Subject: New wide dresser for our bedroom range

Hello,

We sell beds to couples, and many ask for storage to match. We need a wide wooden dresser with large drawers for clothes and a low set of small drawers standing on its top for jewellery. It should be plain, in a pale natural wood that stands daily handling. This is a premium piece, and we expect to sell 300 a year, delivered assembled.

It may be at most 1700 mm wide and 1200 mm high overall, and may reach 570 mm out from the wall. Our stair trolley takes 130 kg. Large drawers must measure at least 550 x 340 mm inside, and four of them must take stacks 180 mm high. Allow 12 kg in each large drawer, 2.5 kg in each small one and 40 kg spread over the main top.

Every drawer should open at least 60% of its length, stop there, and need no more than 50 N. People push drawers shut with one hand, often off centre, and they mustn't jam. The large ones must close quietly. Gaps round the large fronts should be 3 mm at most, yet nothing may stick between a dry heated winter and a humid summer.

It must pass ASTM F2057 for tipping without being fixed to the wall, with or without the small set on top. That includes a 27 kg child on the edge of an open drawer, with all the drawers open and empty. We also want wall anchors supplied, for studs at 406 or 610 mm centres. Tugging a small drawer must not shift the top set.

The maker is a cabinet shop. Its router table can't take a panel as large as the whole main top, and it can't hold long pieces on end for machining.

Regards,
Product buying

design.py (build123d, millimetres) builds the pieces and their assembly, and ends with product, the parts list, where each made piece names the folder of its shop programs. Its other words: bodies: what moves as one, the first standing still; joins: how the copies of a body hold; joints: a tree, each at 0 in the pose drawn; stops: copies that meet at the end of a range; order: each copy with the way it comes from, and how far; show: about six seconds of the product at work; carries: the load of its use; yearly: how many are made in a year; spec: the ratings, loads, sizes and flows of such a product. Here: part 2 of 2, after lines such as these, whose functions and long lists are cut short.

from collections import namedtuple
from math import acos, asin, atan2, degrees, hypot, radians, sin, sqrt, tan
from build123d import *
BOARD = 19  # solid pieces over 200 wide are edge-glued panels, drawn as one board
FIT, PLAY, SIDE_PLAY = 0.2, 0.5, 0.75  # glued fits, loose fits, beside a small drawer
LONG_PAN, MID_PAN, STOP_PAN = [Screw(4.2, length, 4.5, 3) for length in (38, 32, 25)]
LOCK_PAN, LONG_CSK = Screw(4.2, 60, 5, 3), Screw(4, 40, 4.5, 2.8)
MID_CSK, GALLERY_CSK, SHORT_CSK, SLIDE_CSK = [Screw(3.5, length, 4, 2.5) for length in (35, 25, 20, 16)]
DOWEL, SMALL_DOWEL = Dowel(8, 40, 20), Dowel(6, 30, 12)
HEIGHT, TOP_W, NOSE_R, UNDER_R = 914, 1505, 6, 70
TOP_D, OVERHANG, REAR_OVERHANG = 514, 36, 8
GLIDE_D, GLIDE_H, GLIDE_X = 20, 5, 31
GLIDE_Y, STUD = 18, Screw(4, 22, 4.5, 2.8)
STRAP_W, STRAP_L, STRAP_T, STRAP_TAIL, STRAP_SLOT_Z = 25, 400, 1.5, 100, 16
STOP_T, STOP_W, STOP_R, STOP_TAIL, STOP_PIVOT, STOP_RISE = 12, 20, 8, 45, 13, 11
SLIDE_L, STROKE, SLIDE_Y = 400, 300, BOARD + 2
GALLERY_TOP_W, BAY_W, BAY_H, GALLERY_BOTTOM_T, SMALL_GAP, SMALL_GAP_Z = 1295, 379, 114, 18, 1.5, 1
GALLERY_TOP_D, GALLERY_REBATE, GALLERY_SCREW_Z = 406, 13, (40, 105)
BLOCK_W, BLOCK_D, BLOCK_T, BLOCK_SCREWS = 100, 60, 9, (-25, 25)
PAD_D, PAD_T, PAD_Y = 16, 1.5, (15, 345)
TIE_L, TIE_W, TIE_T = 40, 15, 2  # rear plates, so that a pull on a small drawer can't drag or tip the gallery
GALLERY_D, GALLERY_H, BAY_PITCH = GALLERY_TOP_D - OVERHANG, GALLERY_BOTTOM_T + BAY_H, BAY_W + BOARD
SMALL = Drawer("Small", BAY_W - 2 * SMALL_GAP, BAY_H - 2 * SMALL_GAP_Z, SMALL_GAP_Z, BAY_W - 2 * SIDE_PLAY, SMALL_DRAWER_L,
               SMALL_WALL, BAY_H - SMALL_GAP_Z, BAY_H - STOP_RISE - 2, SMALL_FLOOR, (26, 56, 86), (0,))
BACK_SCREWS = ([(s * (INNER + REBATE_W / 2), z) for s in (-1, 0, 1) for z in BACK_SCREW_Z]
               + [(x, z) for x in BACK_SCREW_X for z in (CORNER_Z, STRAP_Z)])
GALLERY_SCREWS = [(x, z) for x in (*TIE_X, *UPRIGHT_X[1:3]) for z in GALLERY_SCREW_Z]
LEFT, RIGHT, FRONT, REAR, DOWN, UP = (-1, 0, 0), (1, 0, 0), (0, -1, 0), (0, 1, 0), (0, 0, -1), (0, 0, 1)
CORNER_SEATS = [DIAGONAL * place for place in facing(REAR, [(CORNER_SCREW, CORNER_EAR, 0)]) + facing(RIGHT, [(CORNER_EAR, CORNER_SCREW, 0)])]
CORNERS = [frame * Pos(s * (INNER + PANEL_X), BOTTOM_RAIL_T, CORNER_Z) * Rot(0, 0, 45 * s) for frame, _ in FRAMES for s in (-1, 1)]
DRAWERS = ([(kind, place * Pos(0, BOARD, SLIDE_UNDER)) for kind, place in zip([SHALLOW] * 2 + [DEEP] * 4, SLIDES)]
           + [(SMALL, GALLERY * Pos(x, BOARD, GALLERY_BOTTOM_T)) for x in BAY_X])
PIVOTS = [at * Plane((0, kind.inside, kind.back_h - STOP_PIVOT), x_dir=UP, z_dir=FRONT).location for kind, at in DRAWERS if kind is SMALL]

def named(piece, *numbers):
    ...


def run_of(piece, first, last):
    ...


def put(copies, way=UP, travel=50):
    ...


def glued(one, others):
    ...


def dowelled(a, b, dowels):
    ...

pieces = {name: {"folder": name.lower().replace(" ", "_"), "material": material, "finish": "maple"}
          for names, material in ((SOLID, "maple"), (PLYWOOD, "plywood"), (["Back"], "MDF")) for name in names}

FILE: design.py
for standard, screw, names in (("TAPPING", LOCK_PAN, "Lock"), ("TAPPING", LONG_PAN, "Knob"), ("TAPPING", MID_PAN, "Top"), ("TAPPING", STOP_PAN, "Stop"),
                               ("WOOD", LONG_CSK, "Cleat Corner Strap"), ("WOOD", MID_CSK, "Back"),
                               ("WOOD", GALLERY_CSK, "Gallery Tie"), ("WOOD", SHORT_CSK, "Block Clip"), ("WOOD", SLIDE_CSK, "Slide")):
    pieces |= {f"{name} screw": {"bought": f"{standard} {screw.d}x{screw.length}"} for name in names.split()}
for size, names in ((DOWEL, "Rail Stile"), (SMALL_DOWEL, "Top Cross Divider End")):  # drawn without their flutes
    pieces |= {f"{name} dowel": {"bought": f"fluted beech dowel {size.d} x {size.length}", "material": "beech", "finish": "beech"} for name in names.split()}
pieces |= {"Top washer": {"bought": "ISO7089 M4"}, "Wave washer": {"bought": "DIN137 M4"},
           "Tie plate": {"bought": f"mending plate {TIE_L} x {TIE_W} x {TIE_T}, two countersunk holes", "material": "mild steel S235", "finish": "zinc steel"},
           "Floor glide": {"bought": f"screw-in furniture glide {GLIDE_D} with steel stud", "material": "PA6", "finish": "#3a2614 plastic", "grams": 4,
                           "threads": [{"male": True, "d": STUD.d, "pitch": -1.8, "from": [0, 0, GLIDE_H], "to": [0, 0, GLIDE_H + STUD.length]}]},
           "Felt pad": {"bought": f"self-adhesive felt pad {PAD_D} x {PAD_T}", "material": "felt", "finish": "tan felt", "grams": 0.2}}
for hand in ("Left", "Right"):
    slide = {"bought": f"undermount soft-close drawer slide {SLIDE_L}, on rollers, three-quarter extension, 30 kg a pair, {hand.lower()} hand",
             "material": "galvanised steel DX51D", "finish": "zinc steel"}
    pieces |= {f"{hand} slide track": slide | {"grams": 380}, f"{hand} slide rail": slide | {"grams": 170},
               f"{hand} slide clip": {"bought": f"locking clip for undermount slides, 3 mm height setting, {hand.lower()} hand",
                                      "material": "acetal (POM)", "finish": "black plastic", "grams": 12}}
# The straps hang as delivered. On site each free plate is screwed to a stud 150 under the fixed one, the dresser is pushed back,
# and the tail is pulled tight from the side. The wall screws come packed with them and are not drawn
kit = {"bought": f"anti-tip kit, 1000 N: webbing {STRAP_W} x {STRAP_L} with cam buckle, two steel plates and a wall screw 5 x 60"}
pieces |= {"Wall strap": kit | {"material": "fabric", "finish": "black fabric", "grams": 12},
           "Strap buckle": kit | {"material": "zinc", "finish": "zinc", "grams": 20},
           "Strap plate": kit | {"material": "steel DC01", "finish": "zinc steel", "grams": 15}}

# The case
joins, order = [], []
for f, (frame, posts) in enumerate((("Front", ("left", "right")), ("Rear", ("right", "left")))):
    low, high, upright = f"{frame} bottom rail-1", f"{frame} top rail-1", f"{frame} stile-1"
    low_dowels, high_dowels = run_of("Stile dowel", 4 * f + 1, 4 * f + 2), run_of("Stile dowel", 4 * f + 3, 4 * f + 4)
    joins += dowelled(low, upright, low_dowels) + dowelled(high, upright, high_dowels) + glued(upright, ["Partition-1"])
    steps = [{"put": [low]}, put(low_dowels), put([upright], UP, 100), put(high_dowels), put([high], UP, 100)]
    for p, hand in enumerate(posts):
        n, leg, way = 2 * f + p, f"{frame} {hand} post-1", LEFT if hand == "left" else RIGHT
        dowels, panel = run_of("Rail dowel", 5 * n + 1, 5 * n + 5), "Side panel-2" if hand == "left" else "Side panel-1"
        joins += dowelled(low, leg, dowels[:3]) + dowelled(high, leg, dowels[3:]) + glued(leg, [panel]) + glued(f"Corner block-{n + 1}", [low, panel])
        if frame == "Front":
            ties, inner, outer = run_of("Cross rail", 2 * p + 1, 2 * p + 2), *[run_of("Cross dowel", 8 * p + k, 8 * p + k + 3) for k in (1, 5)]
            for k, tie in enumerate(ties):
                joins += dowelled(tie, upright, inner[2 * k:2 * k + 2]) + dowelled(tie, leg, outer[2 * k:2 * k + 2])
            steps += [put(inner, way), put(ties, way), put(outer, way)]
        steps += [put(dowels, way), put([leg], way), put([f"Floor glide-{n + 1}"], DOWN)]
    order.append({"group": f"{frame} frame", "steps": steps})
order += [{"put": ["@Front frame"]}, put("Side panel-1, Side panel-2, Partition-1", REAR, 60), put("@Rear frame", REAR, 100)]
for n, (panel, way) in enumerate((("Side panel-1", LEFT), ("Side panel-2", RIGHT), ("Partition-1", LEFT)), 1):
    joins += glued(f"Cleat-{n}", [panel])
    order += [put([f"Cleat-{n}"]), put(named("Cleat screw", 2 * n - 1, 2 * n), way)]
joins += (dowelled("Top front board-1", "Top middle board-1", run_of("Top dowel", 1, 3))
          + dowelled("Top middle board-1", "Top rear board-1", run_of("Top dowel", 4, 6)))
order += [{"group": "Top", "steps": [{"put": ["Top front board-1"]}, put(run_of("Top dowel", 1, 3), REAR), put("Top middle board-1", REAR),
                                     put(run_of("Top dowel", 4, 6), REAR), put("Top rear board-1", REAR)]},
          put("@Top"), put(run_of("Top washer", 1, 9), DOWN, HEIGHT), put(run_of("Top screw", 1, 9), DOWN, HEIGHT),
          put(run_of("Corner block", 1, 4), DOWN, 150),
          *[put(named("Corner screw", 2 * n + i + 1), (place * seat).z_axis.direction) for n, place in enumerate(CORNERS) for i, seat in enumerate(CORNER_SEATS)],
          put("Back-1", REAR), put(run_of("Back screw", 1, len(BACK_SCREWS)), REAR)]
for n in (1, 2):
    order += [put([f"Wall strap-{n}", f"Strap buckle-{n}", *named("Strap plate", 2 * n - 1, 2 * n)], REAR), put([f"Strap screw-{n}"], REAR)]

# The drawers. A pivot stop turns either way until its tail meets the gallery's top
corner_centre = STOP_TAIL - STOP_R, STOP_W / 2 - STOP_R
swing = round(degrees(atan2(*corner_centre) + asin((BAY_H - SMALL.back_h + STOP_PIVOT - STOP_R) / hypot(*corner_centre))), 1)
bodies, joints, stops, small_steps = {"case": ["Front bottom rail-1"]}, [], [], []

for i, (kind, at) in enumerate(DRAWERS):
    name, n, small = f"drawer {i + 1}", [k for k, _ in DRAWERS[:i + 1]].count(kind), kind is SMALL
    front, back, sides = f"{kind.name} front-{n}", f"{kind.name} back-{n}", named(f"{kind.name} side", 2 * n - 1, 2 * n)
    bottom = f"Small bottom-{n}" if small else f"Large bottom-{i + 1}"
    knobs = [f"Small knob-{n}"] if small else named("Knob", 2 * i + 1, 2 * i + 2)
    knob_screws = [f"Knob screw-{12 + n}"] if small else named("Knob screw", 2 * i + 1, 2 * i + 2)
    stroke = kind.inside - STOP_T - BLOCK_D if small else STROKE
    bodies[name] = [front, back, *sides, bottom, *knobs, *knob_screws]
    joins += glued(front, sides) + glued(back, sides) + glued(bottom, [front, back, *sides])
    # the range is that in use; with its clips pulled or its stop laid over, a drawer comes right out
    joints.append({"name": name, "type": "slide", "on": "case", "moves": name, "at": at.position, "axis": FRONT, "range": [0, stroke]})
    box = [{"put": [bottom]}, put([front], FRONT), put([back], REAR), put(sides[:1], LEFT), put(sides[1:], RIGHT), put(knobs, FRONT), put(knob_screws, REAR)]
    fit = [{"group": name, "steps": box}, put([f"@{name}"], FRONT, kind.length + 50)]
    if small:
        button, spring, screw, catch = [f"{piece}-{n}" for piece in ("Pivot stop", "Wave washer", "Stop screw", "Stop block")]
        pivot = PIVOTS[n - 1].position
        bodies |= {name: bodies[name] + [spring, screw], f"stop {i + 1}": [button]}
        joints.append({"name": f"stop {i + 1}", "type": "hinge", "on": name, "moves": f"stop {i + 1}", "at": pivot, "axis": FRONT,
                       "range": [-swing, swing], "holds_by": [spring, button]})
        stops += [{"joint": f"stop {i + 1}", "at": end, "between": [button, "Gallery top-1"]} for end in (-swing, swing)]
        stops += [{"joint": name, "at": 0, "between": [front, catch]}, {"joint": name, "at": stroke, "between": [button, catch]}]
        small_steps += [*fit, put([button], REAR, 120) | {"turn": {"at": pivot + (0, -STOP_T, STOP_PIVOT + STOP_T + PLAY), "axis": LEFT, "angle": 90}},
                        *[{"put": [copy], "path": [[0, -30, 0], [STOP_W, 0, STOP_PIVOT + 6], [0, 120, 0]]} for copy in (spring, screw)]]
        continue
    for h, (hand, way) in enumerate((("Left", RIGHT), ("Right", LEFT))):
        fixed, moving, catch = [f"{hand} slide {half}-{i + 1}" for half in ("track", "rail", "clip")]
        k = 2 * i + h
        clip_screws = run_of("Clip screw", 2 * k + 1, 2 * k + 2)
        bodies[name] += [moving, catch, *clip_screws]
        joins.append([catch, moving, "snap"])
        stops += [{"joint": name, "at": end, "between": [moving, fixed]} for end in (0, stroke)]
        box += [put([catch], DOWN), put(clip_screws, REAR)]
        order += [put([fixed, moving], way), put(run_of("Slide screw", 3 * k + 1, 3 * k + 3), way)]
    order += fit

# The gallery
uprights = ["Gallery left end-1", "Gallery divider-1", "Gallery divider-2", "Gallery right end-1"]
lower_dowels = [run_of("End dowel", 1, 4), run_of("Divider dowel", 1, 4), run_of("Divider dowel", 5, 8), run_of("End dowel", 5, 8)]
steps = [{"put": ["Gallery bottom-1"]}]
for n, (upright, dowels, way) in enumerate(zip(uprights, lower_dowels, (LEFT, UP, UP, RIGHT))):
    slotted, bored = ("Gallery bottom-1", upright) if way == UP else (upright, "Gallery bottom-1")
    pads = named("Felt pad", 2 * n + 1, 2 * n + 2)
    joins += glued(bored, dowels) + glued(slotted, dowels[:2] + pads)
    joins += [[pad, board, "rests"] for pad, board in zip(pads, ("Top front board-1", "Top rear board-1"))]
    steps += [put(dowels, way), put([upright], way)]
joins += glued("Gallery top-1", run_of("Stop block", 1, 3))
steps += [{"group": "Gallery lid", "steps": [{"put": ["Gallery top-1"]}, put(run_of("Stop block", 1, 3), DOWN), put(run_of("Block screw", 1, 6), DOWN)]},
          put("@Gallery lid", FRONT, GALLERY_TOP_D), put(run_of("Lock screw", 1, 2), DOWN, 200), *small_steps,
          put("Gallery back-1", REAR), put(run_of("Gallery screw", 1, len(GALLERY_SCREWS)), REAR), put(run_of("Felt pad", 1, 8), DOWN)]
order += [{"group": "Gallery", "steps": steps}, put("@Gallery", UP, 100), put(run_of("Tie plate", 1, 2), REAR), put(run_of("Tie screw", 1, 4), REAR)]

product = {
    "name": "Maple double dresser with three-drawer gallery", "yearly": 300,
    "pieces": pieces, "bodies": bodies, "joins": joins, "joints": joints, "stops": stops, "order": order,
    "show": [{"move": {"drawer 1": 290, "drawer 9": 240}, "seconds": 1.5}, {"move": {"drawer 1": 0, "drawer 4": 290, "drawer 7": 240, "drawer 9": 0}, "seconds": 1.5},
             {"move": {"drawer 4": 0, "drawer 5": 290, "drawer 7": 0, "drawer 8": 240}, "seconds": 1.5}, {"move": {"drawer 5": 0, "drawer 8": 0}, "seconds": 1.5}],
    "carries": [{"on": ["Top front board-1"], "newtons": 500}, {"on": ["Large bottom-3"], "newtons": 150}, {"on": ["Small bottom-2"], "newtons": 30}],
    "spec": {"size": [TOP_W, TOP_D + TIE_T, HEIGHT + PAD_T + GALLERY_H + BOARD], "grams": 118000},
}
